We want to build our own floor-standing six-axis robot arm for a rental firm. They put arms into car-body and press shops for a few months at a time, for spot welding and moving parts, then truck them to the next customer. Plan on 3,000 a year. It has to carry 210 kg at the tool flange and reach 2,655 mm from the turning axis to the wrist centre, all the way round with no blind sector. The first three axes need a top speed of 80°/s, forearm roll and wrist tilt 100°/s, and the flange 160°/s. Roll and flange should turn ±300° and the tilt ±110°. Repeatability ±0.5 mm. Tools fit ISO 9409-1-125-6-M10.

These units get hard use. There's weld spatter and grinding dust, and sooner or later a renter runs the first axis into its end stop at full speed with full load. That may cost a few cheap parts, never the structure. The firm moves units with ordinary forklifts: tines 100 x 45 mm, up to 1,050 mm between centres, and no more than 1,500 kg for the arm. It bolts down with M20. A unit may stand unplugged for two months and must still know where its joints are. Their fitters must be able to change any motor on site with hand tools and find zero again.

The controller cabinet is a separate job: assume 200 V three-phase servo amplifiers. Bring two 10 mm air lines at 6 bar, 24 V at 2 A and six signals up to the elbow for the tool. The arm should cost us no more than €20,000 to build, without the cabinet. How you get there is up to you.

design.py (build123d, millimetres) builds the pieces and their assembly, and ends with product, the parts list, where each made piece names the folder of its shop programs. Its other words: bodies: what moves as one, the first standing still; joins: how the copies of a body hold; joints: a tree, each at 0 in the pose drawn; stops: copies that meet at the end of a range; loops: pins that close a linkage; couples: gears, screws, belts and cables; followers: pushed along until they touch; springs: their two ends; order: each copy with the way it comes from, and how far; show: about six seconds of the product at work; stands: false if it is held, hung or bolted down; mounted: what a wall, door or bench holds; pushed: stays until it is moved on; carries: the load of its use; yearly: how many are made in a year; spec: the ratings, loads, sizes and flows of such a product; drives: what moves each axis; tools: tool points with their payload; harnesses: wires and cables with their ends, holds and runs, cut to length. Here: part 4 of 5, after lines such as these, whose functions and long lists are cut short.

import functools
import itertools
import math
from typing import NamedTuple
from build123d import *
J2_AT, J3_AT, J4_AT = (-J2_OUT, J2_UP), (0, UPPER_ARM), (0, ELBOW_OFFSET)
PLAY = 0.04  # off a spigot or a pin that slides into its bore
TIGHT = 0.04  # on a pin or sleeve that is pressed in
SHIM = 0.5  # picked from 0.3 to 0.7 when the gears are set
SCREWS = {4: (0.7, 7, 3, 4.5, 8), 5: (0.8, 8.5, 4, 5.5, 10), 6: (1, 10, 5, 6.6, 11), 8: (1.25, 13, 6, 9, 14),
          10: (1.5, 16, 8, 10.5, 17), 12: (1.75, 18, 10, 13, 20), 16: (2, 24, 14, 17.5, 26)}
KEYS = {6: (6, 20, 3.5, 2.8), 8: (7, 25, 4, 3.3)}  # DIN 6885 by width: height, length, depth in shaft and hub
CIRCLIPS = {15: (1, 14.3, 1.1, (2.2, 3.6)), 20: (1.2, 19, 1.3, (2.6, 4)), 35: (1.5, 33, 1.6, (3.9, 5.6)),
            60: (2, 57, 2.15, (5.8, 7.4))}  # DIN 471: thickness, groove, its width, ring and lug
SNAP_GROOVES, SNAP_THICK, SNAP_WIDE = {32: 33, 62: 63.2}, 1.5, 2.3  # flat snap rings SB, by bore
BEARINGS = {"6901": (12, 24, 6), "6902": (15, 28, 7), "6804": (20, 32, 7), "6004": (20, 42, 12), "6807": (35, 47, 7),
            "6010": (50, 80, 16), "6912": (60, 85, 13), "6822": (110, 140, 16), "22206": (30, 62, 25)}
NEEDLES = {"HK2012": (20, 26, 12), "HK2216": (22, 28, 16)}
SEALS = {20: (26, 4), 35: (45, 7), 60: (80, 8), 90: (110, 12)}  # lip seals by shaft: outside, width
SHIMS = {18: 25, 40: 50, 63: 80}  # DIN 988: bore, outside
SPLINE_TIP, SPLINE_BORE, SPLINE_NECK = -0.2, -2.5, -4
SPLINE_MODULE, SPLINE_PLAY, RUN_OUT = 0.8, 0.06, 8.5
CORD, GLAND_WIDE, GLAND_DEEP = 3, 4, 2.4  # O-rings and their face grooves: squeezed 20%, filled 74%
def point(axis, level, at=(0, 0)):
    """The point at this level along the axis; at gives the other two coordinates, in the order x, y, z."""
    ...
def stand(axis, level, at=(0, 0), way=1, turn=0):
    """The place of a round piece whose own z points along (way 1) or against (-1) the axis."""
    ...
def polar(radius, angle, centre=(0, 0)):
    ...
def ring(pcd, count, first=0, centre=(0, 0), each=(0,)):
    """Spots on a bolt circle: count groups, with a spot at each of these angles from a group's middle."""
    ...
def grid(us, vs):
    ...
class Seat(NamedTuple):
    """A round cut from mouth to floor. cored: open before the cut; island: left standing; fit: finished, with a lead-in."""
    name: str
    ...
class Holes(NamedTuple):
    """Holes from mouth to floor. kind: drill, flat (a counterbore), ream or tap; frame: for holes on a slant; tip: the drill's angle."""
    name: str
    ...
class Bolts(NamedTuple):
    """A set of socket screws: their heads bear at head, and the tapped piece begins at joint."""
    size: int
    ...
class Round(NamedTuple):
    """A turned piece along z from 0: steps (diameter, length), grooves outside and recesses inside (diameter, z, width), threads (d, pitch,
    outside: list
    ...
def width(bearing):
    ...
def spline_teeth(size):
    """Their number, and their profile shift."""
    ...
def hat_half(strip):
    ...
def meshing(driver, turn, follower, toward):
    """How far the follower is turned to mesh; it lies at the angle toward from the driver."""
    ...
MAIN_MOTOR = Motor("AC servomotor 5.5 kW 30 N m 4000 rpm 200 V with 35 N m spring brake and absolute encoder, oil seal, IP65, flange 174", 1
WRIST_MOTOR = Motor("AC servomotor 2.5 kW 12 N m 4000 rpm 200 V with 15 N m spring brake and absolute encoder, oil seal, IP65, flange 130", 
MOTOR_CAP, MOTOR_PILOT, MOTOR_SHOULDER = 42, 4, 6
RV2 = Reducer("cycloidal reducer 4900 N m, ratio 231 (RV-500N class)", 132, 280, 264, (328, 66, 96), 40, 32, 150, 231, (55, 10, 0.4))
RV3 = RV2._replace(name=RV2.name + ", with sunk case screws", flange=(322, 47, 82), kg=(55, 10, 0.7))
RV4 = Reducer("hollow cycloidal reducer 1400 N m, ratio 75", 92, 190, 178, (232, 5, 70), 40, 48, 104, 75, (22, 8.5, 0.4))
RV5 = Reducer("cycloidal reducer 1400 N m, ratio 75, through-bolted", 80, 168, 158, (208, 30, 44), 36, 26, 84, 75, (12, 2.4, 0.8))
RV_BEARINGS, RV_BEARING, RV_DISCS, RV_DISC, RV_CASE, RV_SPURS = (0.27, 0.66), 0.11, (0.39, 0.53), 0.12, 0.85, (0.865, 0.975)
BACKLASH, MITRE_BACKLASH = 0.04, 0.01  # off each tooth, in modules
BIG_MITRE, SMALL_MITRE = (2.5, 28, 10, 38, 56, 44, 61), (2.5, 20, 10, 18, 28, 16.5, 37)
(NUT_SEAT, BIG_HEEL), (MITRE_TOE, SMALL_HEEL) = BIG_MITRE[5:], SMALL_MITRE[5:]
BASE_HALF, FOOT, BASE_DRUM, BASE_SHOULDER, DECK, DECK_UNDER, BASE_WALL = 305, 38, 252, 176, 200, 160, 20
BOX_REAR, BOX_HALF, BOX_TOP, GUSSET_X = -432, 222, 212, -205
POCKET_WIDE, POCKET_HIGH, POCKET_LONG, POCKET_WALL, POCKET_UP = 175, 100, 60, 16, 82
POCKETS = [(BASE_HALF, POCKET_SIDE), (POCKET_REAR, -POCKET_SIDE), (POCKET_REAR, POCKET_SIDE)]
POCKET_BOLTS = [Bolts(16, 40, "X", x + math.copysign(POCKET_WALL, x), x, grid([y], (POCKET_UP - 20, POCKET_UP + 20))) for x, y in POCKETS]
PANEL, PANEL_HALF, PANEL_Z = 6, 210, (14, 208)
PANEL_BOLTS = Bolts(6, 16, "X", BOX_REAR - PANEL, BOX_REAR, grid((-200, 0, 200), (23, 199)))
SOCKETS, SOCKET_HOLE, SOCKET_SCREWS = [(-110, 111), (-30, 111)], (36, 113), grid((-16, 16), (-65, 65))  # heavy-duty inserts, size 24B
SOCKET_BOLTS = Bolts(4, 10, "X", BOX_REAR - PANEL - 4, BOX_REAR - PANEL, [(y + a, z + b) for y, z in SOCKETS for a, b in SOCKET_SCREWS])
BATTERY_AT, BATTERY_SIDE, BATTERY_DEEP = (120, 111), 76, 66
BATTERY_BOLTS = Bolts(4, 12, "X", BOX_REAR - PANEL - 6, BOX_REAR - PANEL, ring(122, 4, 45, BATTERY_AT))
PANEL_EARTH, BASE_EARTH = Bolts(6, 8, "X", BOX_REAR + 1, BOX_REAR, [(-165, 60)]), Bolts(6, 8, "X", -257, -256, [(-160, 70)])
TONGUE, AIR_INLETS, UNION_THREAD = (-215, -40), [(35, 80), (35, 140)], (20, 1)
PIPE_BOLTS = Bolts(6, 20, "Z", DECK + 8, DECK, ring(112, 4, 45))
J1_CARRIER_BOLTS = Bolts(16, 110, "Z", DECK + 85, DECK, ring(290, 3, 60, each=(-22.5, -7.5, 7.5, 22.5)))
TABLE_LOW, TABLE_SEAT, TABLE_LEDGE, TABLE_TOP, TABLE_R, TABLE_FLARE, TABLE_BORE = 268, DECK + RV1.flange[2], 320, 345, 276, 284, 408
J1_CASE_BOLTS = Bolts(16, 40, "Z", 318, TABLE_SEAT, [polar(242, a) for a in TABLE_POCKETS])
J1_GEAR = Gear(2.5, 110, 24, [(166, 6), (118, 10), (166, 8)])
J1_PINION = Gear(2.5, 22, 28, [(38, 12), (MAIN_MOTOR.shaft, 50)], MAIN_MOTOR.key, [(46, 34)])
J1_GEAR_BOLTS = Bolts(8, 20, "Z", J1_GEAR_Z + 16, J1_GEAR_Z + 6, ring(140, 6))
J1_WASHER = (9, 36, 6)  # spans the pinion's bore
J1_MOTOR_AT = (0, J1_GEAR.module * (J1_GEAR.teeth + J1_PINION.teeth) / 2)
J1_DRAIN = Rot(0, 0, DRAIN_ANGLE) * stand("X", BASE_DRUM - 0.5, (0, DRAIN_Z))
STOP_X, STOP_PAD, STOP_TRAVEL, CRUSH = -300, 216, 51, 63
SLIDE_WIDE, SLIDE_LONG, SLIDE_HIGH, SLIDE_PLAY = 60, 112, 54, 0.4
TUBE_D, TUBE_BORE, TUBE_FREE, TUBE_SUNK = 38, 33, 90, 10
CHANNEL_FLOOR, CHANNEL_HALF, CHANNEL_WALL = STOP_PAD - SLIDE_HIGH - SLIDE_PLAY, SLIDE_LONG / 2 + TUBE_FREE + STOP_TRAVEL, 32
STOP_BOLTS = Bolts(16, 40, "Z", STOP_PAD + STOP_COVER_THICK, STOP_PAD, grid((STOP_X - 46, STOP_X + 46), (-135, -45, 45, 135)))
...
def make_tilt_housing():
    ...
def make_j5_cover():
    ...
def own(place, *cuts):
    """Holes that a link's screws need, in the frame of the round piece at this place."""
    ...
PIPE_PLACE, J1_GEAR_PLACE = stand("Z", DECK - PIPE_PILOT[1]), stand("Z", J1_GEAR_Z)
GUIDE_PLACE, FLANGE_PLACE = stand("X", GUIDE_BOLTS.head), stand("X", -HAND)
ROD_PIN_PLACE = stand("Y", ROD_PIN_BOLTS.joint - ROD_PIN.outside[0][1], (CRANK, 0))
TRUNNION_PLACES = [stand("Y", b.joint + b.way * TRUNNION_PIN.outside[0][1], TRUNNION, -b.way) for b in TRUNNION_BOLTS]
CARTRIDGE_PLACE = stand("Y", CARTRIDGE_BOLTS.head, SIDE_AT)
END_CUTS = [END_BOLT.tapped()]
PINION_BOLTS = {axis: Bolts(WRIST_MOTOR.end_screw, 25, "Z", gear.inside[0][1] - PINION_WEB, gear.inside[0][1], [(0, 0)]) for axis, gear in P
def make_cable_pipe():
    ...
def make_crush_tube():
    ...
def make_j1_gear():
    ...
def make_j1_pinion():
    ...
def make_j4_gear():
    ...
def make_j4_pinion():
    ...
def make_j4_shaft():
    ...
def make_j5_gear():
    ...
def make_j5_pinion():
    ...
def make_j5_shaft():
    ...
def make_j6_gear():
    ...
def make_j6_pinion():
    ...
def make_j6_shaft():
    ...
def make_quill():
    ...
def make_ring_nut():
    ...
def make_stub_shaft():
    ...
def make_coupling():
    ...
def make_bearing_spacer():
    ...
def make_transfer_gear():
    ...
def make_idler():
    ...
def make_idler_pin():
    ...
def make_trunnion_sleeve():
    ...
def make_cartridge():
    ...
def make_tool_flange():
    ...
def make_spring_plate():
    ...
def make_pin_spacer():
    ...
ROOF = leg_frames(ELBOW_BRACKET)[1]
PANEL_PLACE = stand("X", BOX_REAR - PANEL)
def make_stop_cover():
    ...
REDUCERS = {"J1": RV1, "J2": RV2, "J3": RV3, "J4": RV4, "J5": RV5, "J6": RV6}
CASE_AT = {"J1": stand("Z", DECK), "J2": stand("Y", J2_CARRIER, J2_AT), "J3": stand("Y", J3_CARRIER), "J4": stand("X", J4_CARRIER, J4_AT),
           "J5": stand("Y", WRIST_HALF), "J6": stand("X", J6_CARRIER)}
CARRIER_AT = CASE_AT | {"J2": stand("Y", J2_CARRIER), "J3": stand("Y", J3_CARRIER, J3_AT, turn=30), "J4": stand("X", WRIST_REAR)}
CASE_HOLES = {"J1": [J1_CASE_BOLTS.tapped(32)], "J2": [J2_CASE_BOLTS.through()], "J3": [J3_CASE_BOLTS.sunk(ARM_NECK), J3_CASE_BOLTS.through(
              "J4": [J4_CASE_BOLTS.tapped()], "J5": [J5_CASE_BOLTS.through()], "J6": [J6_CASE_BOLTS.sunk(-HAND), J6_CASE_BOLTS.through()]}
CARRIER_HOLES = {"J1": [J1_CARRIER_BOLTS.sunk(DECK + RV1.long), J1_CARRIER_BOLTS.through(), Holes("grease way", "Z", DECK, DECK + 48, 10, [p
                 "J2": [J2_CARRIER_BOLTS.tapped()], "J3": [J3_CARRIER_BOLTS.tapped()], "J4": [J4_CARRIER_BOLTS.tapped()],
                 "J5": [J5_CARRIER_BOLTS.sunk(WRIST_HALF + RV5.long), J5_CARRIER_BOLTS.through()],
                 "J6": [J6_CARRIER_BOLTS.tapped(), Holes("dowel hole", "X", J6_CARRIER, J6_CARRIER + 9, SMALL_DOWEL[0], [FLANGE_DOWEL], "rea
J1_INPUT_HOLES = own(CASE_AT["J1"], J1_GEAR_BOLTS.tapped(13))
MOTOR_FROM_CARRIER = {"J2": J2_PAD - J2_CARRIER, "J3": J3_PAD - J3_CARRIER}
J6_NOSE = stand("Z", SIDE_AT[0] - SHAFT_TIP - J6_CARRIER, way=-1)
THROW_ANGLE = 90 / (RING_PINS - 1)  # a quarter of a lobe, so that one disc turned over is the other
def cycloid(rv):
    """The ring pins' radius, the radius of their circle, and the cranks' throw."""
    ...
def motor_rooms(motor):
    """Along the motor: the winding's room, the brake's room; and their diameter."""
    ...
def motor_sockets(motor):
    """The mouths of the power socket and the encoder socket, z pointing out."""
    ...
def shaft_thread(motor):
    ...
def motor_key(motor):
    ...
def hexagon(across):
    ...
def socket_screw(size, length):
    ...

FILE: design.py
def lip_seal(shaft, d, wide):
    """Its back lies on z = 0, and its lip points to the grease."""
    shape = [(0.25, 0), (1, 0), (1, 1), (0.75, 1), (0.75, 0.25), (0.4, 0.25), (0.35, 0.9), (0.2, 0.9), (0, 0.7)]
    with BuildPart() as part:
        turned([((shaft + out * (d - shaft)) / 2, up * wide) for out, up in shape])
    return part.part


def mitre_gear(module, teeth, face, spline, hub, seat, end, land):
    """The cone's apex is the origin. land: the step of the shaft that centres the shim and the hub's back."""
    cone, slant = module * teeth / math.sqrt(2), math.sqrt(0.5)
    side = flank(module, teeth / slant, MITRE_BACKLASH * module)
    heel = [Vector(*polar(r * slant, 360 * k / teeth + a / slant), (2 * cone - r) * slant) for k in range(teeth) for r, a in [(r, -a) for r, a in side] + side[::-1]]
    toe, tip, root = 1 - face / cone, ((cone + 0.95 * module) * slant, (cone - 0.95 * module) * slant), ((cone - 2 * module) * slant, (cone + 2 * module) * slant)
    with BuildPart() as gear:
        loft([Face(Wire.make_polygon([p * (share * cone * slant / p.Z) for p in heel])) for share in (0.5, 1.25)], ruled=True)
        turned([(0, root[1] * toe), (root[0] * toe, root[1] * toe), (tip[0] * toe, tip[1] * toe), tip, root, (0, root[1])], mode=Mode.INTERSECT, seam=2)
        drum(hub, root[1], end)
        drum(spline + 6, seat, end)
        machine([Seat("seat for washer or nut", "Z", 0, seat, spline + 7), Seat("bore", "Z", end, seat, spline + SPLINE_BORE, fit=True),
                 Seat("seat for the land", "Z", end, end - land[1], land[0] + PLAY)])
        broach(spline, seat, end)
    return gear.part


def grease_nipple():
    with BuildPart() as part:
        turned([(1, -5.5), (5, -5.5), (5, 0), (3, 0), (3, 3), (2.5, 4.4), (2.5, 5.8), (3.25, 6.8), (3.25, 7.9), (1.6, 10.5), (1, 10.5)])
        slab(hexagon(11), "Z", 0, 3)
    return part.part


def headless(size, length):
    """A set screw, or a plug that seals in its thread."""
    with BuildPart() as part:
        turned([(0, -length), (size / 2 - 1, -length), (size / 2, 1 - length), (size / 2, 0), (0, 0)])
        slab(hexagon(size / 2), "Z", -4, 0, mode=Mode.SUBTRACT)
    return part.part


def stop_buffer():
    with BuildPart() as part:
        turned([(0, -BUFFER_STUD), (5, -BUFFER_STUD), (5, 0), (BUFFER_D / 2, 0), (BUFFER_D / 2, BUFFER_HIGH, 4), (0, BUFFER_HIGH)])
    return part.part


def hole_cap():
    r = SLING_HOLE / 2 + TIGHT
    with BuildPart() as part:
        turned([(0, 2), (r - 3, 2), (r - 3, -14), (r - 1, -14), (r, -11), (r, 0), (r + 9, 0), (r + 9, 6, 4), (0, 6)])
    return part.part


def panel_socket(*fields):
    """Each field of contacts: its middle, rows, their pitch, and the size of a contact."""
    wide, high = SOCKET_HOLE
    with BuildPart() as part:  # bulkhead housing with its insert, and the pegs of the locking lever
        slab(oblong(-21.5, 21.5, -70, 70, 5), "Z", 0, 4)
        slab(oblong(-21, 21, -60, 60, 5), "Z", 4, 29)
        slab(oblong(-18, 18, -57, 57, 3), "Z", 18, 29, mode=Mode.SUBTRACT)
        slab(oblong(1 - wide / 2, wide / 2 - 1, 1 - high / 2, high / 2 - 1, 3), "Z", 0, -14)
        for y in (-35, 35):
            drum(7, -27, 27, "X", (y, 12))
        for middle, rows, pitch, size in fields:
            with Locations((0, middle, 18)), GridLocations(7, pitch, 4, rows):
                Box(size, size, 12, mode=Mode.SUBTRACT)
        with Locations(SOCKET_SCREWS):
            Hole(SCREWS[4][3] / 2)
    return part.part


BULKHEAD = 30
CELL_D, CELL_LONG, CELLS = 34.2, 61.5, grid((-17.5, 17.5), (-17.5, 17.5))  # the largest IEC R20


def bulkhead(bore, nose):
    """A fitting that is screwed through a wall: hexagon, and a nose outside."""
    with BuildPart() as part:
        drum(UNION_THREAD[0], -BULKHEAD, 0)
        slab(hexagon(24), "Z", 0, 6)
        drum(nose, 6, 18)
        Hole(bore / 2)
    return part.part


def battery_case():
    half = BATTERY_SIDE / 2
    with BuildPart() as part:
        slab(oblong(-half - 12, half + 12, -half - 12, half + 12, 6), "Z", 0, 3)
        slab(oblong(-half, half, -half, half, 6), "Z", 0, -BATTERY_DEEP)
        machine([Holes("cells", "Z", 3, 3 - CELL_LONG, CELL_D + 0.2, CELLS, "flat"), Holes("screws", "Z", 3, 0, SCREWS[4][3], ring(122, 4, 45), "flat")])
    return part.part


def battery_lid():
    half = BATTERY_SIDE / 2
    with BuildPart() as part:
        slab(oblong(-half - 12, half + 12, -half - 12, half + 12, 6), "Z", 0, 3)
        slab(oblong(-half, half, -half, half, 10), "Z", 3, 8, 2)
        machine([Holes("screws", "Z", 3, 0, SCREWS[4][3], ring(122, 4, 45), "flat")])
    return part.part


# ---------------------------------------------------------------- list of pieces
YELLOW, GREY, BLACK = "#f7c408 paint", "#33353a paint", "#17181b paint"
IRON, ALLOY, GEAR_STEEL, SHAFT_STEEL, TOUGH_STEEL, SHEET = "ductile iron", "aluminium A356", "case-hardening steel 16MnCr5", "steel C45", "alloy steel 42CrMo4", "mild steel S235"
STRUCTURAL = "structural steel S355"
MADE = [(IRON, GREY, ["Base"]), (TOUGH_STEEL, "zinc steel", ["Stop slide"]), (STRUCTURAL, "zinc steel", ["Crush tube"]),
        (IRON, YELLOW, ["Table", "Turret", "Upper arm", "Elbow housing", "Forearm", "Wrist body", "Tilt housing", "Balancer can", "Front plate", "Rod eye", "J5 cover"]),
        (ALLOY, YELLOW, ["Motor plate"]),
        (TOUGH_STEEL, "ground steel", ["J1 gear", "J1 pinion", "J4 gear", "J4 pinion", "J5 gear", "J5 pinion", "J6 gear", "J6 pinion", "Transfer gear", "Idler"]),
        (GEAR_STEEL, "ground steel", ["Stub shaft"]), (TOUGH_STEEL, "bright steel", ["Coupling"]),
        (SHAFT_STEEL, "bright steel", ["Cable pipe", "J4 shaft", "J5 shaft", "J6 shaft", "Quill", "Ring nut", "Bearing spacer", "Idler pin", "Guide sleeve",
                                       "Trunnion sleeve", "Cartridge", "Tool flange", "Spring plate", "Pin spacer"]),
        (TOUGH_STEEL, "chrome", ["Balancer rod"]), (GEAR_STEEL, "blackened steel", ["Trunnion pin"]), (TOUGH_STEEL, "blackened steel", ["Rod pin"]),
        (STRUCTURAL, GREY, ["Stop cover"]),
        (SHEET, YELLOW, ["Cable stand", "Cable saddle", "Arm cover", "Elbow bracket", "Gear cover", "Can lid", "Box lid", "Cable guard", "Cable rail", "Tie bridge"]),
        (SHEET, GREY, ["Connector panel"]), (SHEET, BLACK, ["Fork pocket"])]
PIECES = {name: {"folder": name.lower().replace(" ", "_"), "material": material, "finish": finish} for material, finish, names in MADE for name in names}


def threads(cuts):
    return [{"male": False, "d": c.d, "pitch": c.pitch, "from": point(c.axis, c.mouth, s), "to": point(c.axis, c.floor, s)}
            for c in cuts if isinstance(c, Holes) and c.kind == "tap" for s in c.spots]


def stud(d, pitch, start, end):
    return {"male": True, "d": d, "pitch": pitch, "from": [0, 0, start], "to": [0, 0, end]}


def buy(piece, name, material, finish, grams, **more):
    PIECES[piece] = {"bought": name, "material": material, "finish": finish, "grams": round(grams, 1), **{k: v for k, v in more.items() if v}}


for name, piece in (("Balancer rod", ROD), ("Quill", QUILL), ("Ring nut", RING_NUT)):
    PIECES[name]["threads"] = [stud(*thread) | {"male": piece is not RING_NUT} for thread in piece.threads]
PIECES["Rod eye"]["threads"] = threads(EYE_CUTS)
for axis, rv in REDUCERS.items():
    tapped = {"reducer case": own(CASE_AT[axis], *CASE_HOLES[axis]) + J6_OUTLET * (axis == "J6"), "reducer carrier": own(CARRIER_AT[axis], *CARRIER_HOLES[axis]),
              "input gear": {"J1": J1_INPUT_HOLES, "J6": own(J6_NOSE.inverse(), *END_CUTS)}.get(axis, [])}
    whole, case_kg, input_kg = rv.kg
    inner = {"reducer carrier": 0.7, "cycloid disc": 0.08, "ring pins": 0.013, "crank": 0.029, "main bearing": 0.02}
    for part, kg in {"reducer case": case_kg, "input gear": input_kg, **{part: share * (whole - case_kg - input_kg) for part, share in inner.items()}}.items():
        buy(f"{axis} {part}", rv.name, "bearing steel", BLACK if part == "reducer case" else "ground steel", 1000 * kg, threads=threads(tapped.get(part, [])))
PIECES["J5 input gear"]["threads"] = [stud(*NUT_THREAD, QUILL_NOSE - WRIST_HALF, NUT_SEAT - 1 - WRIST_HALF)]
buy("J5 input bearing", RV5.name, "bearing steel", "ground steel", 4)
MOTORS = {"Main": MAIN_MOTOR, "Wrist": WRIST_MOTOR}
for size, motor in MOTORS.items():
    for part, material, finish, share in (("frame", "aluminium", BLACK, 0.2), ("stator", "electrical steel", "copper", 0.35), ("rotor", "steel", "bright steel", 0.25),
                                          ("bearing", "bearing steel", "ground steel", 0.01), ("brake", "steel", "zinc steel", 0.17),
                                          ("encoder board", "FR4", "green plastic", 0.002), ("cap", "PBT", "#d8261c plastic", 0.008)):
        buy(f"{size} motor {part}", motor.name, material, finish, 1000 * motor.kg * share, threads=threads([shaft_thread(motor)] * (part == "rotor")))
for name, (bore, d, wide) in BEARINGS.items():
    kind = f"spherical roller bearing {name}-2RS" if name == "22206" else f"deep-groove ball bearing {name}"
    for part, share in (("inner ring", 0.36), ("outer ring", 0.5), ("cage", 0.14)):
        buy(f"Bearing {name} {part}", f"{kind} C3, {bore} x {d} x {wide}", "bearing steel", "ground steel", share * (d * d - bore * bore) * wide / 240)
for wide, (high, long, _, _) in KEYS.items():
    buy(f"Key {wide}", f"parallel key DIN6885 A {wide} x {high} x {long}, steel C45", "steel C45", "bright steel", wide * high * long / 138)
for shaft, (thick, groove, wide, _) in CIRCLIPS.items():
    buy(f"Circlip {shaft}", f"shaft circlip DIN 471 {shaft} x {thick}, groove {groove} x {wide}", "spring steel", "blackened steel", shaft * shaft / 270, flexible=True)
for bore, groove in SNAP_GROOVES.items():
    buy(f"Snap ring {bore}", f"flat snap ring SB {bore} for bores, groove {groove}", "spring steel", "blackened steel", bore / 12, flexible=True)
for name, (bore, d, wide) in NEEDLES.items():
    buy(f"Needle bearing {name}", f"drawn cup needle bearing {name}, {bore} x {d} x {wide}", "bearing steel", "ground steel", (d * d - bore * bore) * wide / 240)
for part, grams in (("inner ring", 70), ("outer ring", 80)):
    buy(f"Trunnion bearing {part}", "spherical plain bearing GE30-UK-2RS, 30 x 47 x 22, hard chrome on PTFE fabric, sealed", "bearing steel", "ground steel", grams)
for piece, (shaft, d, wide) in [*[(f"Lip seal {shaft}", (shaft, *sizes)) for shaft, sizes in SEALS.items()], ("Fork lip seal", FORK_SEAL)]:
    buy(piece, f"rotary shaft seal {shaft} x {d} x {wide}, type A, nbr", "rubber NBR", "black rubber", (d * d - shaft * shaft) * wide / 640)
for bore, d in SHIMS.items():
    buy(f"Shim {bore}", f"shim ring DIN 988 {bore} x {d} x {SHIM}", "steel", "bright steel", (d * d - bore * bore) * SHIM / 162)
for bore in (80, 92, 120, 130, 134, 168, 190, 200, 280, 340, 425):
    PIECES[f"O-ring {bore}"] = {"bought": f"ORING {bore}x{CORD}", "material": "rubber NBR", "finish": "black rubber"}
buy("Plate O-ring", "O-ring, bore 252, cord 3, NBR", "rubber NBR", "black rubber", 7)
buy("Cover O-ring", "O-ring, bore 147, cord 3, NBR", "rubber NBR", "black rubber", 4)
for part, gear, grams in (("Large mitre gear", BIG_MITRE, 450), ("Small mitre gear", SMALL_MITRE, 110)):
    buy(part, f"hardened and ground zerol mitre gear, module {gear[0]}, {gear[1]} teeth, matched, hub splined {gear[3]} x {SPLINE_MODULE} x {spline_teeth(gear[3])[0]}", GEAR_STEEL, "ground steel", grams)
for (name, (wire, d, coils, free)), hand in zip(SPRINGS.items(), ("right", "left")):
    buy(f"{name} spring", f"compression spring, wire {wire}, outer {d}, free length {free}, {coils} active coils, ends closed and ground, {hand}-hand, "
        "hot-coiled 54SiCr6, shot-peened and preset", "spring steel", "blackened steel", (coils + 1.5) * (d - wire) * wire * wire / 51.6)
for piece, (d, long), shank in (("Large diamond pin", DOWEL, DOWEL_SUNK), ("Small diamond pin", SMALL_DOWEL, SMALL_SUNK)):
    buy(piece, f"diamond locating pin {d} x {long}, hardened and ground, press-fit shank {d + TIGHT:g} x {shank}, head f6", "steel", "ground steel", d * d * long / 200)
buy("Guide bush", "wrapped bush 40 x 44 x 40, steel-backed PTFE, runs dry", "steel", "bronze", 78)
buy("Rod wiper", "metal-cased rod wiper 40 x 50 x 7, NBR", "rubber NBR", "black rubber", 14)
buy("Rod nut", "hexagon lock nut M30x2, class 10", "steel", "zinc steel", 220, threads=[stud(30, 2, 0, 24) | {"male": False}])
buy("Large end washer", "shaft end washer 9 x 36 x 6, hardened and tempered to 45 HRC", "steel", "blackened steel", 45)
buy("Small end washer", "shaft end washer 6.6 x 22 x 3, hardened and tempered to 45 HRC", "steel", "blackened steel", 7)
buy("Grease nipple", "straight cone-head lubricating nipple, thread M10 x 1", "zinc steel", "zinc steel", 6.1, threads=[stud(10, 1, 0, -5.5)])  # DIN 71412 A
buy("Grease plug", "taper screw plug DIN906 M10x1, steel, hexagon socket 5", "mild steel S235", "blackened steel", 3.9, threads=[stud(10, 1, 0, -8)])
buy("Vent filter", "flush vent screw M10 x 1 with sintered bronze filter, hexagon socket 5", "brass", "bronze", 4, threads=[stud(10, 1, 0, -8)])
buy("Stop buffer", "urethane stop buffer 44 x 20 on a steel plate with stud M10", "polyurethane on steel", "black rubber", 80, threads=[stud(10, 1.5, 0, -BUFFER_STUD)])
buy("Hole cap", "ribbed push-in cap for a 60 hole", "LDPE", "black plastic", 25)
buy("Power socket", "heavy-duty modular bulkhead socket size 24B, 500 V: three modules of 4 contacts 40 A, three of 8 contacts 16 A, two earth terminals", "aluminium", "grey paint", 380)
buy("Signal socket", "heavy-duty bulkhead socket size 24B, 46 crimp contacts 16 A, 500 V", "aluminium", "grey paint", 320)
buy("Air union", "push-in bulkhead union for 10 mm hose, thread M20 x 1", "brass", "nickel", 70, threads=[stud(*UNION_THREAD, 0, -BULKHEAD)])
buy("Tool socket", "feed-through socket M12, 8 poles, 2 A, thread M20 x 1", "brass", "nickel", 60, threads=[stud(*UNION_THREAD, 0, -BULKHEAD)])
for part, grams in (("case", 110), ("lid", 40)):
    buy(f"Battery {part}", "panel battery box for 4 D cells, 6 V, with 0.5 A fuse and six pairs of leads", "ABS", "black plastic", grams)
buy("Cell", "alkaline cell LR20 (D), 1.5 V", "steel", "blue paint", 140)
PIECES["Saddle nut"] = {"bought": "ISO7040 M6"}
PIECES["Eye set screw"] = {"bought": "ISO4026 M6x10"}

# ---------------------------------------------------------------- where each copy lies, in the order of assembly
COPIES, BODIES, JOINS, SCREW_SIZES = {}, {}, [], {}


def fit(piece, body, *places, press=None, snap=None):
    """Sets copies of a piece on a body, and gives their names."""
    names = []
    for place in places:
        COPIES.setdefault(piece, []).append(place)
        names.append(f"{piece}-{len(COPIES[piece])}")
    BODIES.setdefault(body, []).extend(names)
    JOINS.extend([name, host, how] for how, host in (("press", press), ("snap", snap)) if host for name in names)
    return names


def at(frame, *spot):
    return list((frame * Pos(*spot)).position)


def along(frame, *way):
    return list((frame * Pos(*way)).position - frame.position)


X, Y, Z = Vector(1, 0, 0), Vector(0, 1, 0), Vector(0, 0, 1)


def put(names, frame=None, way=Z, travel=60):
    return {"put": names} | ({"from": along(frame, way), "travel": travel} if frame else {})


def group(name, frame, way, travel, *group_steps):
    return [{"group": name, "steps": list(group_steps)}, put(["@" + name], frame, way, travel)]


def screwed(piece, body, frame, bolts):
    PIECES[piece] = {"bought": f"ISO4762 M{bolts.size}x{bolts.length}", "finish": "blackened steel"}
    SCREW_SIZES[piece] = bolts.size, bolts.length
    return put(fit(piece, body, *bolts.places(frame)), frame, point(bolts.axis, bolts.way), bolts.length + 25)


def screwed_round(piece, body, frame, bolts, centre=(0, 0)):
    """Screws round a waist: each comes in from the side, then along its hole."""
    step = screwed(piece, body, frame, bolts)
    for name, spot in zip(step["put"], bolts.spots):
        outward = point(bolts.axis, 0, spot) - point(bolts.axis, 0, centre)
        yield {"put": [name], "path": [along(frame, point(bolts.axis, bolts.way * (bolts.length + 5))), along(frame, outward)]}


def sealed(body, face, bore):
    return put(fit(f"O-ring {bore}", body, face * Pos(0, 0, -GLAND_DEEP / 2)), face, Z, 20)


def laid(piece, body, frame, track):
    way = math.copysign(1, track.mouth - track.floor)
    middle = Pos(point(track.axis, (track.mouth + track.floor) / 2)) * {"X": Plane.YZ, "Y": Plane.XZ}[track.axis].location
    return put(fit(piece, body, frame * middle), frame, point(track.axis, way), 20)


def rings(name, place, outer_body, housing, inner_body, shaft):
    """A bearing; housing or shaft is None where that ring floats."""
    return [*fit(f"Bearing {name} outer ring", outer_body, place, press=housing), *fit(f"Bearing {name} cage", inner_body if shaft else outer_body, place),
            *fit(f"Bearing {name} inner ring", inner_body, place, press=shaft)]


def pressed(piece, body, host, place, way=1):
    return put(fit(piece, body, place, press=host), place, Z * way, 100)


def keyed(body, shaft, place, d, wide, z):
    seat = place * Plane((d / 2 - KEYS[wide][2], 0, z), x_dir=(0, 0, 1), z_dir=(1, 0, 0)).location
    return put(fit(f"Key {wide}", body, seat, press=shaft), seat, Z, 8)


def clipped(body, shaft, place, d, z, way=1):
    return put(fit(f"Circlip {d}", body, place * Pos(0, 0, z), snap=shaft), place, Z * way, 40)


def greased(piece, body, place):
    return put(fit(piece, body, place), place, Z, 20)


def reducer(axis, case_body, case_frame, carrier_body, carrier_frame):
    rv, case, carrier = REDUCERS[axis], case_frame * CASE_AT[axis], carrier_frame * CARRIER_AT[axis]
    discs = [carrier * stand("Z", (share + RV_DISC / 2) * rv.long, polar(way * cycloid(rv)[2], THROW_ANGLE), way) for share, way in zip(RV_DISCS, (1, -1))]
    return [*fit(f"{axis} reducer case", case_body, case), *fit(f"{axis} main bearing", case_body, *[case * Pos(0, 0, share * rv.long) for share in RV_BEARINGS]),
            *fit(f"{axis} reducer carrier", carrier_body, carrier), *fit(f"{axis} cycloid disc", carrier_body, *discs), *fit(f"{axis} ring pins", carrier_body, carrier),
            *fit(f"{axis} crank", carrier_body, *[carrier * Pos(*spot) for spot in ring(rv.cranks, 3)])]


MOTOR_PLACES = {"J1": stand("Z", J1_PAD, J1_MOTOR_AT), "J2": stand("Y", J2_PAD, J2_AT), "J3": ELBOW * stand("Y", J3_PAD),
                **{axis: ELBOW * stand("X", MOTOR_FACE, spot) for axis, spot in MOTOR_AT.items()}}
SOCKETS_TURN = {"J1": 180, "J2": 90, "J3": 0, "J4": 0, "J5": 0, "J6": 180}
DRIVES = {}

def servo(axis, body, screw_length):
    """A motor with its pinion or input gear, keyed and screwed to the shaft on the bench, then set into its seat."""
    size = "Wrist" if axis in PINIONS else "Main"
    motor, place, spins, pinion = MOTORS[size], MOTOR_PLACES[axis], f"{axis} rotor", ({"J1": J1_PINION} | PINIONS).get(axis)
    turn = 0 if not pinion else meshing(J1_GEAR, 0, pinion, 90) if axis == "J1" else meshing(WRIST_GEARS[axis], 0, pinion, MOTOR_ANGLE[axis])
    still, shaft = place * Rot(0, 0, SOCKETS_TURN[axis]), place * Rot(0, 0, turn)
    parts = [name for part in ("frame", "cap", "stator", "brake", "encoder board") for name in fit(f"{size} motor {part}", body, still)]
    parts += fit(f"{size} motor bearing", body, *[still * Pos(0, 0, z) for z in (4, motor_rooms(motor)[0][1] + 1)])
    parts += fit(f"{size} motor rotor", spins, shaft)
    DRIVES[axis] = {"frame": parts[0], "cap": parts[1], "stator": parts[2], "rotor": parts[-1], "sockets": [still * mouth for mouth in motor_sockets(motor)]}
    bench = [put(parts), keyed(spins, parts[-1], shaft, motor.shaft, motor.key, motor_key(motor))]
    if pinion:
        end = -MOTOR_SHOULDER - pinion.blank.length
        head = end + pinion.inside[0][1] - (J1_WASHER[2] if size == "Main" else PINION_WEB)
        bench.append(put(fit(f"{axis} pinion", spins, shaft * Pos(0, 0, end)), shaft, -Z))
        if size == "Main":
            bench.append(put(fit("Large end washer", spins, shaft * Pos(0, 0, head)), shaft, -Z))
        if pinion.nose:
            bench.append(put(rings("6804", shaft * Pos(0, 0, end), body, None, spins, f"{axis} pinion-1"), shaft, -Z))
    else:
        head = RV_SPURS[0] * REDUCERS[axis].long - MOTOR_FROM_CARRIER[axis]
        bench.append(put(fit(f"{axis} input gear", spins, shaft * Pos(0, 0, -MOTOR_FROM_CARRIER[axis])), shaft, -Z))
    bench.append(screwed(f"{axis} shaft screw", spins, shaft, Bolts(motor.end_screw, screw_length, "Z", head, -motor.reach, [(0, 0)])) | {"travel": 110})
    return group(f"{axis} motor", place, Z, 300, *bench)


SLIDE_PLACE = BASE * Pos(STOP_X, 0, CHANNEL_FLOOR)


def base_steps():
    yield put(fit("Base", "base", BASE))
    for (x, y), bolts in zip(POCKETS, POCKET_BOLTS):
        yield put(fit("Fork pocket", "base", BASE * Pos(x, y, POCKET_UP) * Rot(0, 0, 180 * (x > 0))), BASE, X * bolts.way)
        yield screwed("Pocket screw", "base", BASE, bolts)
    yield put(fit("Hole cap", "base", BASE * stand("Y", *BASE_SLING, -1), press="Base-1"), BASE, -Y)
    yield screwed("Earth screw", "base", BASE, BASE_EARTH)
    yield greased("Grease plug", "base", BASE * J1_DRAIN)
    yield from group("stop slide", BASE, Z, 100, put(fit("Stop slide", "stop slide", SLIDE_PLACE)),
                     *[pressed("Crush tube", "stop slide", "Stop slide-1", SLIDE_PLACE * stand("Y", s * (SLIDE_LONG / 2 - TUBE_SUNK), (0, SLIDE_HIGH / 2), s)) for s in (-1, 1)])
    yield put(fit("Stop cover", "base", BASE * stand("Z", STOP_PAD)), BASE, Z, 120)
    yield screwed("Stop cover screw", "base", BASE, STOP_BOLTS)
    yield sealed("base", stand("Z", DECK), 92)
    yield put(fit("Cable pipe", "base", BASE * PIPE_PLACE), BASE)
    yield screwed("Pipe screw", "base", BASE, PIPE_BOLTS)
    yield sealed("base", stand("Z", DECK), 340)
    yield put(reducer("J1", "turret", TURRET, "base", BASE), BASE, Z, 250)
    yield screwed("J1 carrier screw", "base", BASE, J1_CARRIER_BOLTS)
    yield put(rings("6822", stand("Z", TABLE_SEAT - width("6822")), "base", "J1 reducer carrier-1", "J1 input", "J1 input gear-1"), TURRET, Z, 150)
    yield put(fit("J1 input gear", "J1 input", CASE_AT["J1"]), TURRET, Z, 150)
    yield put(fit("J1 gear", "J1 input", J1_GEAR_PLACE), TURRET, Z, 100)
    yield screwed("J1 gear screw", "J1 input", TURRET, J1_GEAR_BOLTS)
    yield put(rings("6822", stand("Z", GEAR_ROOF), "turret", None, "J1 input", "J1 input gear-1"), TURRET)


def turret_steps():
    yield from group("table", TURRET, Z, 200, put(fit("Table", "turret", TURRET)), sealed("turret", stand("Z", TABLE_SEAT, way=-1), 425))
    yield screwed("J1 case screw", "turret", TURRET, J1_CASE_BOLTS)
    yield sealed("turret", stand("Z", TABLE_TOP), 425)
    PIECES["Table dowel"] = {"bought": "ISO2338 {}x{}".format(*DOWEL)}
    for piece, spot in zip(("Table dowel", "Large diamond pin"), DOWELS):
        yield put(fit(piece, "turret", stand("Z", TABLE_TOP - DOWEL_SUNK, spot, turn=DOWEL_ANGLE), press="Table-1"), TURRET)
    yield from group("turret", TURRET, Z, 100, put(fit("Turret", "turret", TURRET)), pressed("Lip seal 90", "turret", "Turret-1", stand("Z", SEAL_TOP, way=-1)))
    yield screwed("Turret screw", "turret", TURRET, TURRET_BOLTS)
    yield put(fit("Tie bridge", "turret", *[place * Pos(-hat_half(BRIDGE), 0) for place in BRIDGE_PLACES]), TURRET)
    yield screwed("Sheet screw", "turret", TURRET, BRIDGE_BOLTS)
    yield greased("Grease nipple", "turret", stand("Z", FLOOR_TOP - 1, J1_PORT))
    yield greased("Grease nipple", "turret", stand("Y", J2_PAD - 1, J2_PORT))
    yield from [put(fit("Stop buffer", "turret", place), place) for place in (J2_BUFFER, J2_REAR_BUFFER)]
    yield put(fit("Hole cap", "turret", stand("Y", UPRIGHT_FACE + 3, SLING_AT, -1), press="Turret-1"), TURRET, -Y)
    yield sealed("turret", MOTOR_PLACES["J1"], 130)
    yield from servo("J1", "turret", 40)
    yield screwed("Main motor screw", "turret", TURRET, J1_MOTOR_BOLTS)
    yield put(fit("Cable stand", "turret", stand("Y", ARCH_FACE, (STAND_X[0], sum(STAND_Z) / 2)) * leg_frames(CABLE_STAND)[1].inverse()), TURRET, Y)
    yield screwed("Bracket screw", "turret", TURRET, STAND_BOLTS)


def arm_steps():
    yield sealed("turret", stand("Y", UPRIGHT_FACE, J2_AT, -1), RV2.body)
    yield put(reducer("J2", "turret", TURRET, "upper arm", ARM), TURRET, -Y, 100)
    yield screwed("J2 case screw", "turret", TURRET, J2_CASE_BOLTS)
    yield from group("upper arm", TURRET, -Y, 95, put(fit("Upper arm", "upper arm", ARM)), sealed("upper arm", ARM * CARRIER_AT["J2"], 200),
                     sealed("upper arm", ARM * CARRIER_AT["J3"], 200), *[put(fit("Stop buffer", "upper arm", ARM * place), ARM * place) for place in (*J3_BUFFERS, ARM_BUMPER)],
                     greased("Grease plug", "upper arm", ARM * stand("Y", -249, J2_OUTLET, -1)),
                     greased("Grease plug", "upper arm", ARM * stand("Y", ARM_OUTER - 6, J3_OUTLET, -1)))
    yield screwed("J2 carrier screw", "upper arm", ARM, J2_CARRIER_BOLTS)
    yield sealed("turret", MOTOR_PLACES["J2"], 130)
    yield from servo("J2", "turret", 35)
    yield screwed("Main motor screw", "turret", TURRET, J2_MOTOR_BOLTS)


def balancer_steps():
    eye, guide = CAN * Pos(-PIN_OUT, 0), CAN * GUIDE_PLACE
    plate = CAN * stand("X", SPRING_END - SPRING_PLATE.inside[0][1])
    yield from group(
        "balancer", TURRET, Vector(1, 0, 1).normalized(), 450,
        put(fit("Front plate", "can", CAN)),
        put(fit("Vent filter", "can", *[CAN * stand("X", PLATE_FRONT - 2, spot, -1) for spot in CAN_VENTS]), CAN, -X, 20),
        put(fit("Guide sleeve", "can", guide), CAN, -X, GUIDE_LONG + 20), screwed("Guide screw", "can", CAN, GUIDE_BOLTS),
        *[pressed("Guide bush", "can", "Guide sleeve-1", guide * stand("Z", z, way=way)) for z, way in ((WIPER[2] + BUSH_SEAT[1], -1), (GUIDE_LONG - BUSH_SEAT[1], 1))],
        pressed("Rod wiper", "can", "Guide sleeve-1", guide * stand("Z", WIPER[2], way=-1)),
        put(fit("Balancer rod", "rod", eye * stand("X", EYE_NECK - ROD_STUD)), CAN, -X, 720), put(fit("Rod eye", "rod", eye), CAN, -X),
        put(fit("Eye set screw", "rod", eye * stand("Y", -EYE_HALF, EYE_LOCK, -1)), CAN, -Y, 20),
        put(rings("22206", eye * stand("Y", -EYE_BEARING), "rod", "Rod eye-1", "upper arm", None), CAN, -Y),
        put(fit("Snap ring 62", "rod", eye * stand("Y", -EYE_BEARING, way=-1), snap="Rod eye-1"), CAN, -Y), put(fit("Pin spacer", "upper arm", eye * stand("Y", EYE_BEARING)), CAN, Y),
        *[put(fit(f"{name} spring", "can", CAN * stand("X", SPRING_SEAT)), CAN, X, 650) for name in ("Inner", "Outer")],
        put(fit("Spring plate", "rod", plate), CAN, X, 100), put(fit("Rod nut", "rod", plate * Pos(0, 0, SPRING_PLATE.length)), CAN, X),
        put(fit("Balancer can", "can", CAN), CAN, X, 650), screwed("Can screw", "can", CAN, CAN_BOLTS),
        put(fit("Can lid", "can", CAN * stand("X", CAN_REAR)), CAN, X), screwed("Sheet screw", "can", CAN, LID_BOLTS),
        *[put(fit("Trunnion bearing outer ring", "can", place, press="Balancer can-1") + fit("Trunnion bearing inner ring", "turret", place), place)
          for place in (CAN * stand("Y", s * SWIVEL_AT, way=s) for s in (-1, 1))])
    for place, bolts in zip(TRUNNION_PLACES, TRUNNION_BOLTS):
        yield put(fit("Trunnion pin", "turret", place), place, -Z, 80)
        yield screwed("Trunnion screw", "turret", TURRET, bolts)
        yield greased("Grease nipple", "turret", place * Rot(180, 0, 0))
    # a jack through the can's rear opening holds the rod out until this pin is in, so the lid truly goes on last
    yield put(fit("Rod pin", "upper arm", ARM * ROD_PIN_PLACE), ARM, -Y, 130)
    yield screwed("Rod pin screw", "upper arm", ARM, ROD_PIN_BOLTS)


SHAFT_PLACES = {axis: ELBOW * stand("X", ends[1], J4_AT) for axis, ends in SHAFT_ENDS.items()}
OUTLET_PLACES = [ELBOW * stand("Y", ELBOX_SIDE, spot) for spot in (*AIR_OUTLETS, TOOL_SOCKET)]


def on_j4(x, way=1):
    return ELBOW * stand("X", x, J4_AT, way)


def geared_shaft(axis, *fittings):
    """A drive shaft with its seals and bearings, and its spur gear on the spline before a circlip, pushed in from the gearbox."""
    body, place = f"{axis} shaft", SHAFT_PLACES[axis]
    return group(body, ELBOW, X, 1000, put(fit(body, body, place)), *fittings, put(fit(f"{axis} gear", body, on_j4(GEAR_X[axis] - GEAR_BOSS)), place),
                 clipped(body, f"{body}-1", on_j4(SHAFT_CLIPS[axis][0]), SHAFT_D[axis], 0))


def in_tube(axis, piece, deep):
    """One of these in each end of a hollow shaft, from this depth outward."""
    rear, front = SHAFT_ENDS[axis]
    return [pressed(piece, f"{axis} shaft", f"{axis} shaft-1", on_j4(x - way * deep, way)) for x, way in ((rear, 1), (front, -1))]


def elbow_steps():
    yield put(fit("Elbow housing", "forearm", ELBOW))
    yield greased("Grease plug", "forearm", ELBOW * GEARBOX_DRAIN)
    yield sealed("forearm", ELBOW * stand("Y", HUB_FACE, way=-1), RV3.body)
    yield put(reducer("J3", "forearm", ELBOW, "upper arm", ARM), ELBOW, -Y, 100)
    yield screwed("J3 case screw", "forearm", ELBOW, J3_CASE_BOLTS)
    yield put(fit("Forearm", "forearm", ELBOW), ELBOW, -X)
    yield from screwed_round("Forearm screw", "forearm", ELBOW, ROOT_BOLTS, J4_AT)
    yield pressed("Lip seal 60", "forearm", "Elbow housing-1", on_j4(ROOT_SEAL))
    yield from geared_shaft("J4", *in_tube("J4", "Lip seal 35", Round(TUBE_ENDS["J4"]).length),
                            put(rings("6912", on_j4(ROOT_BEARING), "forearm", "Elbow housing-1", "J4 shaft", "J4 shaft-1"), ELBOW, X))
    yield pressed("Lip seal 60", "forearm", "Forearm-1", on_j4(NOSE_SEAL, -1))
    yield put(rings("6912", on_j4(NOSE_BEARING), "forearm", None, "J4 shaft", "J4 shaft-1"), ELBOW, -X, 90)
    yield clipped("J4 shaft", "J4 shaft-1", on_j4(SHAFT_CLIPS["J4"][1]), 60, 0, -1) | {"travel": 90}
    yield from geared_shaft("J5", *in_tube("J5", "Lip seal 20", Round(TUBE_ENDS["J5"]).length), *in_tube("J5", "Needle bearing HK2012", width("HK2012") + 1),
                            put(rings("6807", on_j4(SHAFT_ENDS["J4"][0] - width("6807")), "J4 shaft", "J4 shaft-1", "J5 shaft", "J5 shaft-1"), ELBOW, X))
    yield put(rings("6807", on_j4(INNER_BEARING), "J4 shaft", "J4 shaft-1", "J5 shaft", "J5 shaft-1"), ELBOW, -X, 160)
    yield clipped("J5 shaft", "J5 shaft-1", on_j4(SHAFT_CLIPS["J5"][1]), 35, 0, -1) | {"travel": 160}
    yield from geared_shaft("J6")
    yield sealed("forearm", ELBOW * stand("X", FOREARM_END, J4_AT, -1), RV4.body)
    yield put(reducer("J4", "forearm", ELBOW, "wrist", WRIST) + fit("J4 input gear", "J4 shaft", on_j4(J4_CARRIER)), ELBOW, -X, 200)
    yield from screwed_round("J4 case screw", "forearm", ELBOW, J4_CASE_BOLTS, J4_AT)
    yield greased("Grease nipple", "forearm", ELBOW * J4_INLET)
    yield greased("Grease plug", "forearm", ELBOW * J4_DRAIN)
    yield pressed("Lip seal 35", "wrist", "J4 reducer carrier-1", on_j4(J4_CARRIER + 2), -1)
    yield put(rings("6901", on_j4(SHAFT_ENDS["J6"][0], -1), "forearm", None, "J6 shaft", "J6 shaft-1"), ELBOW, X)
    PIECES["Plate dowel"] = {"bought": "ISO2338 {}x{}".format(*SMALL_DOWEL)}
    for piece, spot in zip(("Plate dowel", "Small diamond pin"), PLATE_DOWELS):
        yield put(fit(piece, "forearm", ELBOW * stand("X", GEARBOX_REAR - SMALL_SUNK, spot), press="Elbow housing-1"), ELBOW, X)
    yield from group("motor plate", ELBOW, X, 60, put(fit("Motor plate", "forearm", ELBOW)), laid("Plate O-ring", "forearm", ELBOW, PLATE_TRACK))
    yield screwed("Motor plate screw", "forearm", ELBOW, MOTOR_PLATE_BOLTS)
    yield put(fit("Cable rail", "forearm", ELBOW * RAIL_PLACE), ELBOW, X)
    yield screwed("Sheet screw", "forearm", ELBOW * RAIL_PLACE, RAIL_BOLTS)
    for axis in ("J6", "J5", "J4"):
        yield sealed("forearm", MOTOR_PLACES[axis], 120)
        yield from servo(axis, "forearm", PINION_BOLTS[axis].length)
    yield screwed("Wrist motor screw", "forearm", ELBOW, WRIST_MOTOR_BOLTS)
    yield greased("Grease nipple", "forearm", ELBOW * stand("Y", HUB_BACK - 1, J3_PORT))
    yield greased("Grease nipple", "forearm", ELBOW * stand("Z", GEARBOX_BOSS, GEARBOX_PORT))
    yield sealed("forearm", MOTOR_PLACES["J3"], 130)
    yield from servo("J3", "forearm", 75)
    yield screwed("Main motor screw", "forearm", ELBOW, J3_MOTOR_BOLTS)
    yield put(fit("Air union", "forearm", *OUTLET_PLACES[:2]) + fit("Tool socket", "forearm", OUTLET_PLACES[2]), ELBOW, Y)
    yield put(fit("Elbow bracket", "forearm", ELBOW * BRACKET_PLACE), ELBOW, -Y)
    yield screwed("Bracket screw", "forearm", ELBOW * BRACKET_PLACE, BRACKET_BOLTS)


HALF_TOOTH = 180 / SMALL_MITRE[1]
# the apex of each mitre gear, with z toward the gear
ALONG_NECK, J5_APEX = WRIST * stand("X", 0), WRIST * stand("Y", 0, turn=180 / BIG_MITRE[1])
CROSS_APEX, SIDE_APEX = [WRIST * stand("Y", 0, spot, -1, HALF_TOOTH) for spot in ((0, 0), SIDE_AT)]
J6_APEX = WRIST * stand("X", SIDE_AT[0], way=-1)
MITRES = {}


def mitred(body, apex, size="Small"):
    """A shim that sets the mesh, and a mitre gear that a screw or a ring nut draws against it; all come from the apex."""
    if size == "Small":
        shim = fit("Shim 18", body, apex * Pos(0, 0, SMALL_HEEL))
        clamp = [put(fit("Small end washer", body, apex * stand("Z", MITRE_TOE, way=-1)), apex, -Z, 100),
                 screwed("Mitre screw", body, apex * Pos(0, 0, SHAFT_TIP), END_BOLT) | {"travel": 110}]
    else:
        shim = fit("Shim 40", body, apex * Pos(0, 0, BIG_HEEL))
        clamp = [put(fit("Ring nut", body, apex * Pos(0, 0, QUILL_NOSE)), apex, -Z)]
    MITRES[body], = fit(f"{size} mitre gear", body, apex)
    return put(shim, apex, -Z, 110), put([MITRES[body]], apex, -Z, 110), *clamp

def wrist_steps():
    inner_seat, spacer, outer_seat, tip = [Pos(0, 0, z) for z in (SMALL_BACK, SMALL_BACK + width("6004"), OUTER_BEARING, SHAFT_TIP)]
    yield put(fit("Wrist body", "wrist", WRIST))
    yield put(rings("6004", CROSS_APEX * inner_seat, "wrist", "Wrist body-1", "cross shaft", "Transfer gear-1"), WRIST, Y, 130)
    yield put(rings("6912", WRIST * stand("Y", FORK_BEARING), "wrist", "Wrist body-1", "hand", None), WRIST, -Y)
    yield pressed("Fork lip seal", "wrist", "Wrist body-1", WRIST * stand("Y", WRIST_LEFT), -1)
    yield put(fit("Tilt housing", "hand", WRIST), WRIST, -X, 200)
    yield pressed("Trunnion sleeve", "hand", "Tilt housing-1", WRIST * stand("Y", SIDE_FLOOR - 2), -1)
    yield from group("cross shaft", WRIST, -Y, 100, put(fit("Transfer gear", "cross shaft", CROSS_APEX * tip)),
                     put(rings("6004", CROSS_APEX * outer_seat, "hand", None, "cross shaft", "Transfer gear-1"), CROSS_APEX, -Z, 70),
                     put(fit("Bearing spacer", "cross shaft", CROSS_APEX * spacer), CROSS_APEX, -Z))
    yield from mitred("cross shaft", CROSS_APEX)
    yield from group("quill", WRIST, X, 280, put(fit("Quill", "J5 shaft", ALONG_NECK * Pos(0, 0, QUILL_NOSE))),
                     *[put(rings("6010", ALONG_NECK * stand("Z", z, way=way), "wrist", None, "J5 shaft", "Quill-1"), WRIST, -X * way) for z, way in ((BIG_BACK, 1), (QUILL_END, -1))],
                     pressed("Needle bearing HK2216", "J5 shaft", "Quill-1", ALONG_NECK * Pos(0, 0, QUILL_NOSE + 1), -1), *mitred("J5 shaft", ALONG_NECK, "Large"),
                     *group("stub shaft", WRIST, X, 280, put(fit("Stub shaft", "J6 shaft", ALONG_NECK * tip)),
                            put(rings("6804", ALONG_NECK * Pos(0, 0, STUB_BEARING), "J5 shaft", None, "J6 shaft", "Stub shaft-1"), WRIST, X)),
                     put(fit("Snap ring 32", "J5 shaft", ALONG_NECK * Pos(0, 0, STUB_BEARING + width("6804")), snap="Quill-1"), WRIST, X, 100),
                     put(fit("Coupling", "J6 shaft", ALONG_NECK * Pos(0, 0, STUB_SHOULDER)), WRIST, X, 100), *mitred("J6 shaft", ALONG_NECK))
    yield put(fit("Shim 63", "wrist", ALONG_NECK * Pos(0, 0, QUILL_END)), WRIST, X)
    yield sealed("wrist", WRIST * CARRIER_AT["J4"], 80)
    yield sealed("wrist", WRIST * CARRIER_AT["J5"], 134)
    yield from group("J5 reducer", WRIST, Y, 120,
                     put([*reducer("J5", "hand", WRIST, "wrist", WRIST), *fit("J5 input gear", "J5 input", J5_APEX * Pos(0, 0, WRIST_HALF)),
                          *fit("J5 input bearing", "hand", WRIST * stand("Y", J5_COVER_Y[1] - 7))]),
                     *mitred("J5 input", J5_APEX, "Large"))
    yield screwed("J5 carrier screw", "wrist", WRIST, J5_CARRIER_BOLTS)
    yield from group("J5 cover", WRIST, Y, 60, put(fit("J5 cover", "hand", WRIST)), sealed("hand", WRIST * stand("Y", J5_COVER_Y[0], way=-1), RV5.body))
    yield screwed("J5 case screw", "hand", WRIST, J5_CASE_BOLTS)
    for piece, spot in zip(("Grease nipple", "Grease plug"), J5_PORTS):
        yield greased(piece, "hand", WRIST * stand("Y", J5_DOME, spot))
    yield greased("Grease nipple", "hand", WRIST * WRIST_INLET)
    yield greased("Grease plug", "wrist", WRIST * WRIST_DRAIN)
    yield from group("cartridge", WRIST, -Y, 110, put(fit("Transfer gear", "side shaft", SIDE_APEX * tip)),
                     put(rings("6004", SIDE_APEX * outer_seat, "hand", None, "side shaft", "Transfer gear-2"), SIDE_APEX, -Z, 70),
                     put(fit("Bearing spacer", "side shaft", SIDE_APEX * spacer), SIDE_APEX, -Z), put(fit("Cartridge", "hand", WRIST * CARTRIDGE_PLACE), SIDE_APEX, -Z, 70),
                     put(rings("6004", SIDE_APEX * inner_seat, "hand", None, "side shaft", "Transfer gear-2"), SIDE_APEX, -Z), *mitred("side shaft", SIDE_APEX))
    yield screwed("Cartridge screw", "hand", WRIST, CARTRIDGE_BOLTS)
    pin = WRIST * stand("Y", LEFT_ARM - IDLER_PIN.length, IDLER_AT)
    yield pressed("Idler pin", "hand", "Tilt housing-1", pin, -1)
    idler = WRIST * stand("Y", TRANSFER_Y, IDLER_AT, -1, meshing(TRANSFER_GEAR, HALF_TOOTH, IDLER, 180))
    yield from group("idler", WRIST, -Y, 60, put(fit("Idler", "idler", idler)),
                     *[put(rings("6902", idler * stand("Z", z, way=way), "idler", "Idler-1", "hand", None), idler, -Z * way) for z, way in ((0, 1), (IDLER.width, -1))])
    yield clipped("hand", "Idler pin-1", pin, 15, 2, -1)
    yield laid("Cover O-ring", "hand", WRIST, COVER_TRACK)
    yield put(fit("Gear cover", "hand", WRIST * stand("Y", SIDE_FACE, way=-1)), WRIST, -Y)
    yield screwed("Gear cover screw", "hand", WRIST, SIDE_BOLTS)
    for place in (stand("Y", SIDE_FACE - SIDE_COVER - 2, COVER_PLUG, -1), SIDE_DRAIN):
        yield greased("Grease plug", "hand", WRIST * place)
    yield sealed("hand", WRIST * stand("X", TILT_FRONT, way=-1), 168)
    yield from group("J6 reducer", WRIST, -X, 80, put(reducer("J6", "hand", WRIST, "flange", WRIST) + fit("J6 input gear", "J6 input", WRIST * CASE_AT["J6"])),
                     *mitred("J6 input", J6_APEX))
    yield screwed("J6 case screw", "hand", WRIST, J6_CASE_BOLTS)
    yield greased("Grease plug", "hand", WRIST * CASE_AT["J6"] * stand("X", J6_OUTLET[0].mouth, J6_OUTLET[0].spots[0]))
    yield sealed("flange", WRIST * stand("X", J6_CARRIER, way=-1), FLANGE_PILOT[0])
    yield from group("tool flange", WRIST, -X, 60, put(fit("Tool flange", "flange", WRIST * FLANGE_PLACE)),
                     pressed("Small diamond pin", "flange", "Tool flange-1", WRIST * stand("X", J6_CARRIER - SMALL_SUNK, FLANGE_DOWEL, turn=90)))
    yield screwed("Flange screw", "flange", WRIST, J6_CARRIER_BOLTS)


def saddle_at(place):
    return place * Pos(-hat_half(SADDLE), 0)


TURRET_SADDLE = stand("Y", GUARD_BOLTS.joint, TURRET_CLAMP, turn=90)
ARM_SADDLES = [ARM * stand("Y", y, (CABLE_X, z), -1) for y, z in (LOW_CLAMP, HIGH_CLAMP)]
ELBOW_SADDLE = ELBOW * BRACKET_PLACE * ROOF * Pos(ROOF_MIDDLE, 0, ELBOW_BRACKET.thick)
STAND_SADDLES = [stand("Y", ARCH_FACE + STAND_THICK, spot) for spot in STAND_CLAMPS]
SOCKET_PLACES = [BASE * stand("X", BOX_REAR - PANEL, spot, -1) for spot in SOCKETS]
INLET_PLACES = [BASE * stand("X", BOX_REAR - PANEL, spot, -1) for spot in AIR_INLETS]
BATTERY_PLACE = BASE * stand("X", BOX_REAR - PANEL, BATTERY_AT, -1)


def cover_steps():
    """What closes over the harness."""
    yield put(fit("Cable guard", "turret", stand("Y", BALANCER_Y - CHEEK_OUT, way=-1)), TURRET, -Y)
    yield screwed("Guard screw", "turret", TURRET, GUARD_BOLTS)
    yield put(fit("Cable saddle", "turret", saddle_at(TURRET_SADDLE)), TURRET_SADDLE, Z, 15)
    yield put(fit("Saddle nut", "turret", *[stand("Y", GUARD_BOLTS.joint + SADDLE.thick, spot) for spot in GUARD_BOLTS.spots]), TURRET, Y, 20)
    for place, bolts in zip(ARM_SADDLES, CLAMP_BOLTS):
        yield put(fit("Cable saddle", "upper arm", saddle_at(place)), place)
        yield screwed("Sheet screw", "upper arm", ARM, bolts)
    yield put(fit("Arm cover", "upper arm", ARM * stand("Y", COVER_PAD, (CABLE_X - hat_half(ARM_COVER), COVER_Z), -1)), ARM, -Y)
    yield screwed("Sheet screw", "upper arm", ARM, COVER_BOLTS)
    yield put(fit("Cable saddle", "forearm", saddle_at(ELBOW_SADDLE)), ELBOW, -Y, 130)
    yield screwed("Saddle screw", "forearm", ELBOW * BRACKET_PLACE * ROOF, ELBOW_SADDLE_BOLTS)
    yield put(fit("Saddle nut", "forearm", *[ELBOW * BRACKET_PLACE * ROOF * stand("Z", 0, spot, -1) for spot in ELBOW_SADDLE_BOLTS.spots]), ELBOW_SADDLE, -Z, 20)
    yield put(fit("Cable saddle", "turret", *map(saddle_at, STAND_SADDLES)), TURRET, Y)
    yield from [screwed("Saddle screw", "turret", TURRET, bolts) for bolts in (ARCH_BOLTS, STAND_SADDLE_BOLTS)]
    yield put(fit("Saddle nut", "turret", *[stand("Y", ARCH_FACE, spot, -1) for spot in STAND_SADDLE_BOLTS.spots]), TURRET, -Y, 20)
    yield put(fit("Box lid", "forearm", ELBOW * stand("X", ELBOW_FRONT - ELBOX_LID)), ELBOW, -X)
    yield screwed("Box lid screw", "forearm", ELBOW, ELBOX_BOLTS)
    yield from group("panel", BASE, -X, 100, put(fit("Connector panel", "base", BASE * PANEL_PLACE)),
                     put(fit("Power socket", "base", SOCKET_PLACES[0]) + fit("Signal socket", "base", SOCKET_PLACES[1]), BASE, -X),
                     screwed("Socket screw", "base", BASE, SOCKET_BOLTS), screwed("Earth screw", "base", BASE, PANEL_EARTH),
                     put(fit("Air union", "base", *INLET_PLACES), BASE, -X),
                     put(fit("Battery case", "base", BATTERY_PLACE), BASE, -X, 90),
                     put(fit("Cell", "base", *[BATTERY_PLACE * Pos(*spot, 3 - CELL_LONG) for spot in CELLS]), BASE, -X, 80),
                     put(fit("Battery lid", "base", BATTERY_PLACE * Pos(0, 0, 3)), BASE, -X), screwed("Socket screw", "base", BASE, BATTERY_BOLTS))
    yield screwed("Panel screw", "base", BASE, PANEL_BOLTS)


ORDER = [*base_steps(), *turret_steps(), *arm_steps(), *balancer_steps(),
         *group("forearm", ELBOW, Y, 120, *elbow_steps()), screwed("J3 carrier screw", "upper arm", ARM, J3_CARRIER_BOLTS),
         *group("wrist", WRIST, -X, 100, *wrist_steps()), *screwed_round("Wrist screw", "wrist", WRIST, J4_CARRIER_BOLTS), *cover_steps()]


def copies(piece, shape):
    return [place * shape for place in COPIES[piece]]


def screws(piece):
    return copies(piece, socket_screw(*SCREW_SIZES[piece]))


if __name__ == "__main__":
    assembly = Compound(children=[
        *copies("Base", make_base()),  # Base
        *copies("Table", make_table()),  # Table
        *copies("Turret", make_turret()),  # Turret
        *copies("Upper arm", make_upper_arm()),  # Upper arm
        *copies("Elbow housing", make_elbow_housing()),  # Elbow housing
        *copies("Forearm", make_forearm()),  # Forearm
        *copies("Wrist body", make_wrist_body()),  # Wrist body
        *copies("Tilt housing", make_tilt_housing()),  # Tilt housing
        *copies("Balancer can", make_balancer_can()),  # Balancer can
        *copies("Front plate", make_front_plate()),  # Front plate
        *copies("Rod eye", make_rod_eye()),  # Rod eye
        *copies("Motor plate", make_motor_plate()),  # Motor plate
        *copies("J5 cover", make_j5_cover()),  # J5 cover
        *copies("Stop slide", make_stop_slide()),  # Stop slide
        *copies("Crush tube", make_crush_tube()),  # Crush tube
        *copies("Stop cover", make_stop_cover()),  # Stop cover
        *copies("J1 gear", make_j1_gear()),  # J1 gear
        *copies("J1 pinion", make_j1_pinion()),  # J1 pinion
        *copies("J4 gear", make_j4_gear()),  # J4 gear
        *copies("J4 pinion", make_j4_pinion()),  # J4 pinion
        *copies("J5 gear", make_j5_gear()),  # J5 gear
        *copies("J5 pinion", make_j5_pinion()),  # J5 pinion
        *copies("J6 gear", make_j6_gear()),  # J6 gear
        *copies("J6 pinion", make_j6_pinion()),  # J6 pinion
        *copies("Transfer gear", make_transfer_gear()),  # Transfer gear
        *copies("Idler", make_idler()),  # Idler
        *copies("Cable pipe", make_cable_pipe()),  # Cable pipe
        *copies("J4 shaft", make_j4_shaft()),  # J4 shaft
        *copies("J5 shaft", make_j5_shaft()),  # J5 shaft
        *copies("J6 shaft", make_j6_shaft()),  # J6 shaft
        *copies("Quill", make_quill()),  # Quill
        *copies("Stub shaft", make_stub_shaft()),  # Stub shaft
        *copies("Coupling", make_coupling()),  # Coupling
        *copies("Bearing spacer", make_bearing_spacer()),  # Bearing spacer
        *copies("Ring nut", make_ring_nut()),  # Ring nut
        *copies("Idler pin", make_idler_pin()),  # Idler pin
        *copies("Trunnion sleeve", make_trunnion_sleeve()),  # Trunnion sleeve
        *copies("Cartridge", make_cartridge()),  # Cartridge
        *copies("Tool flange", make_tool_flange()),  # Tool flange
        *copies("Spring plate", make_spring_plate()),  # Spring plate
        *copies("Pin spacer", make_pin_spacer()),  # Pin spacer
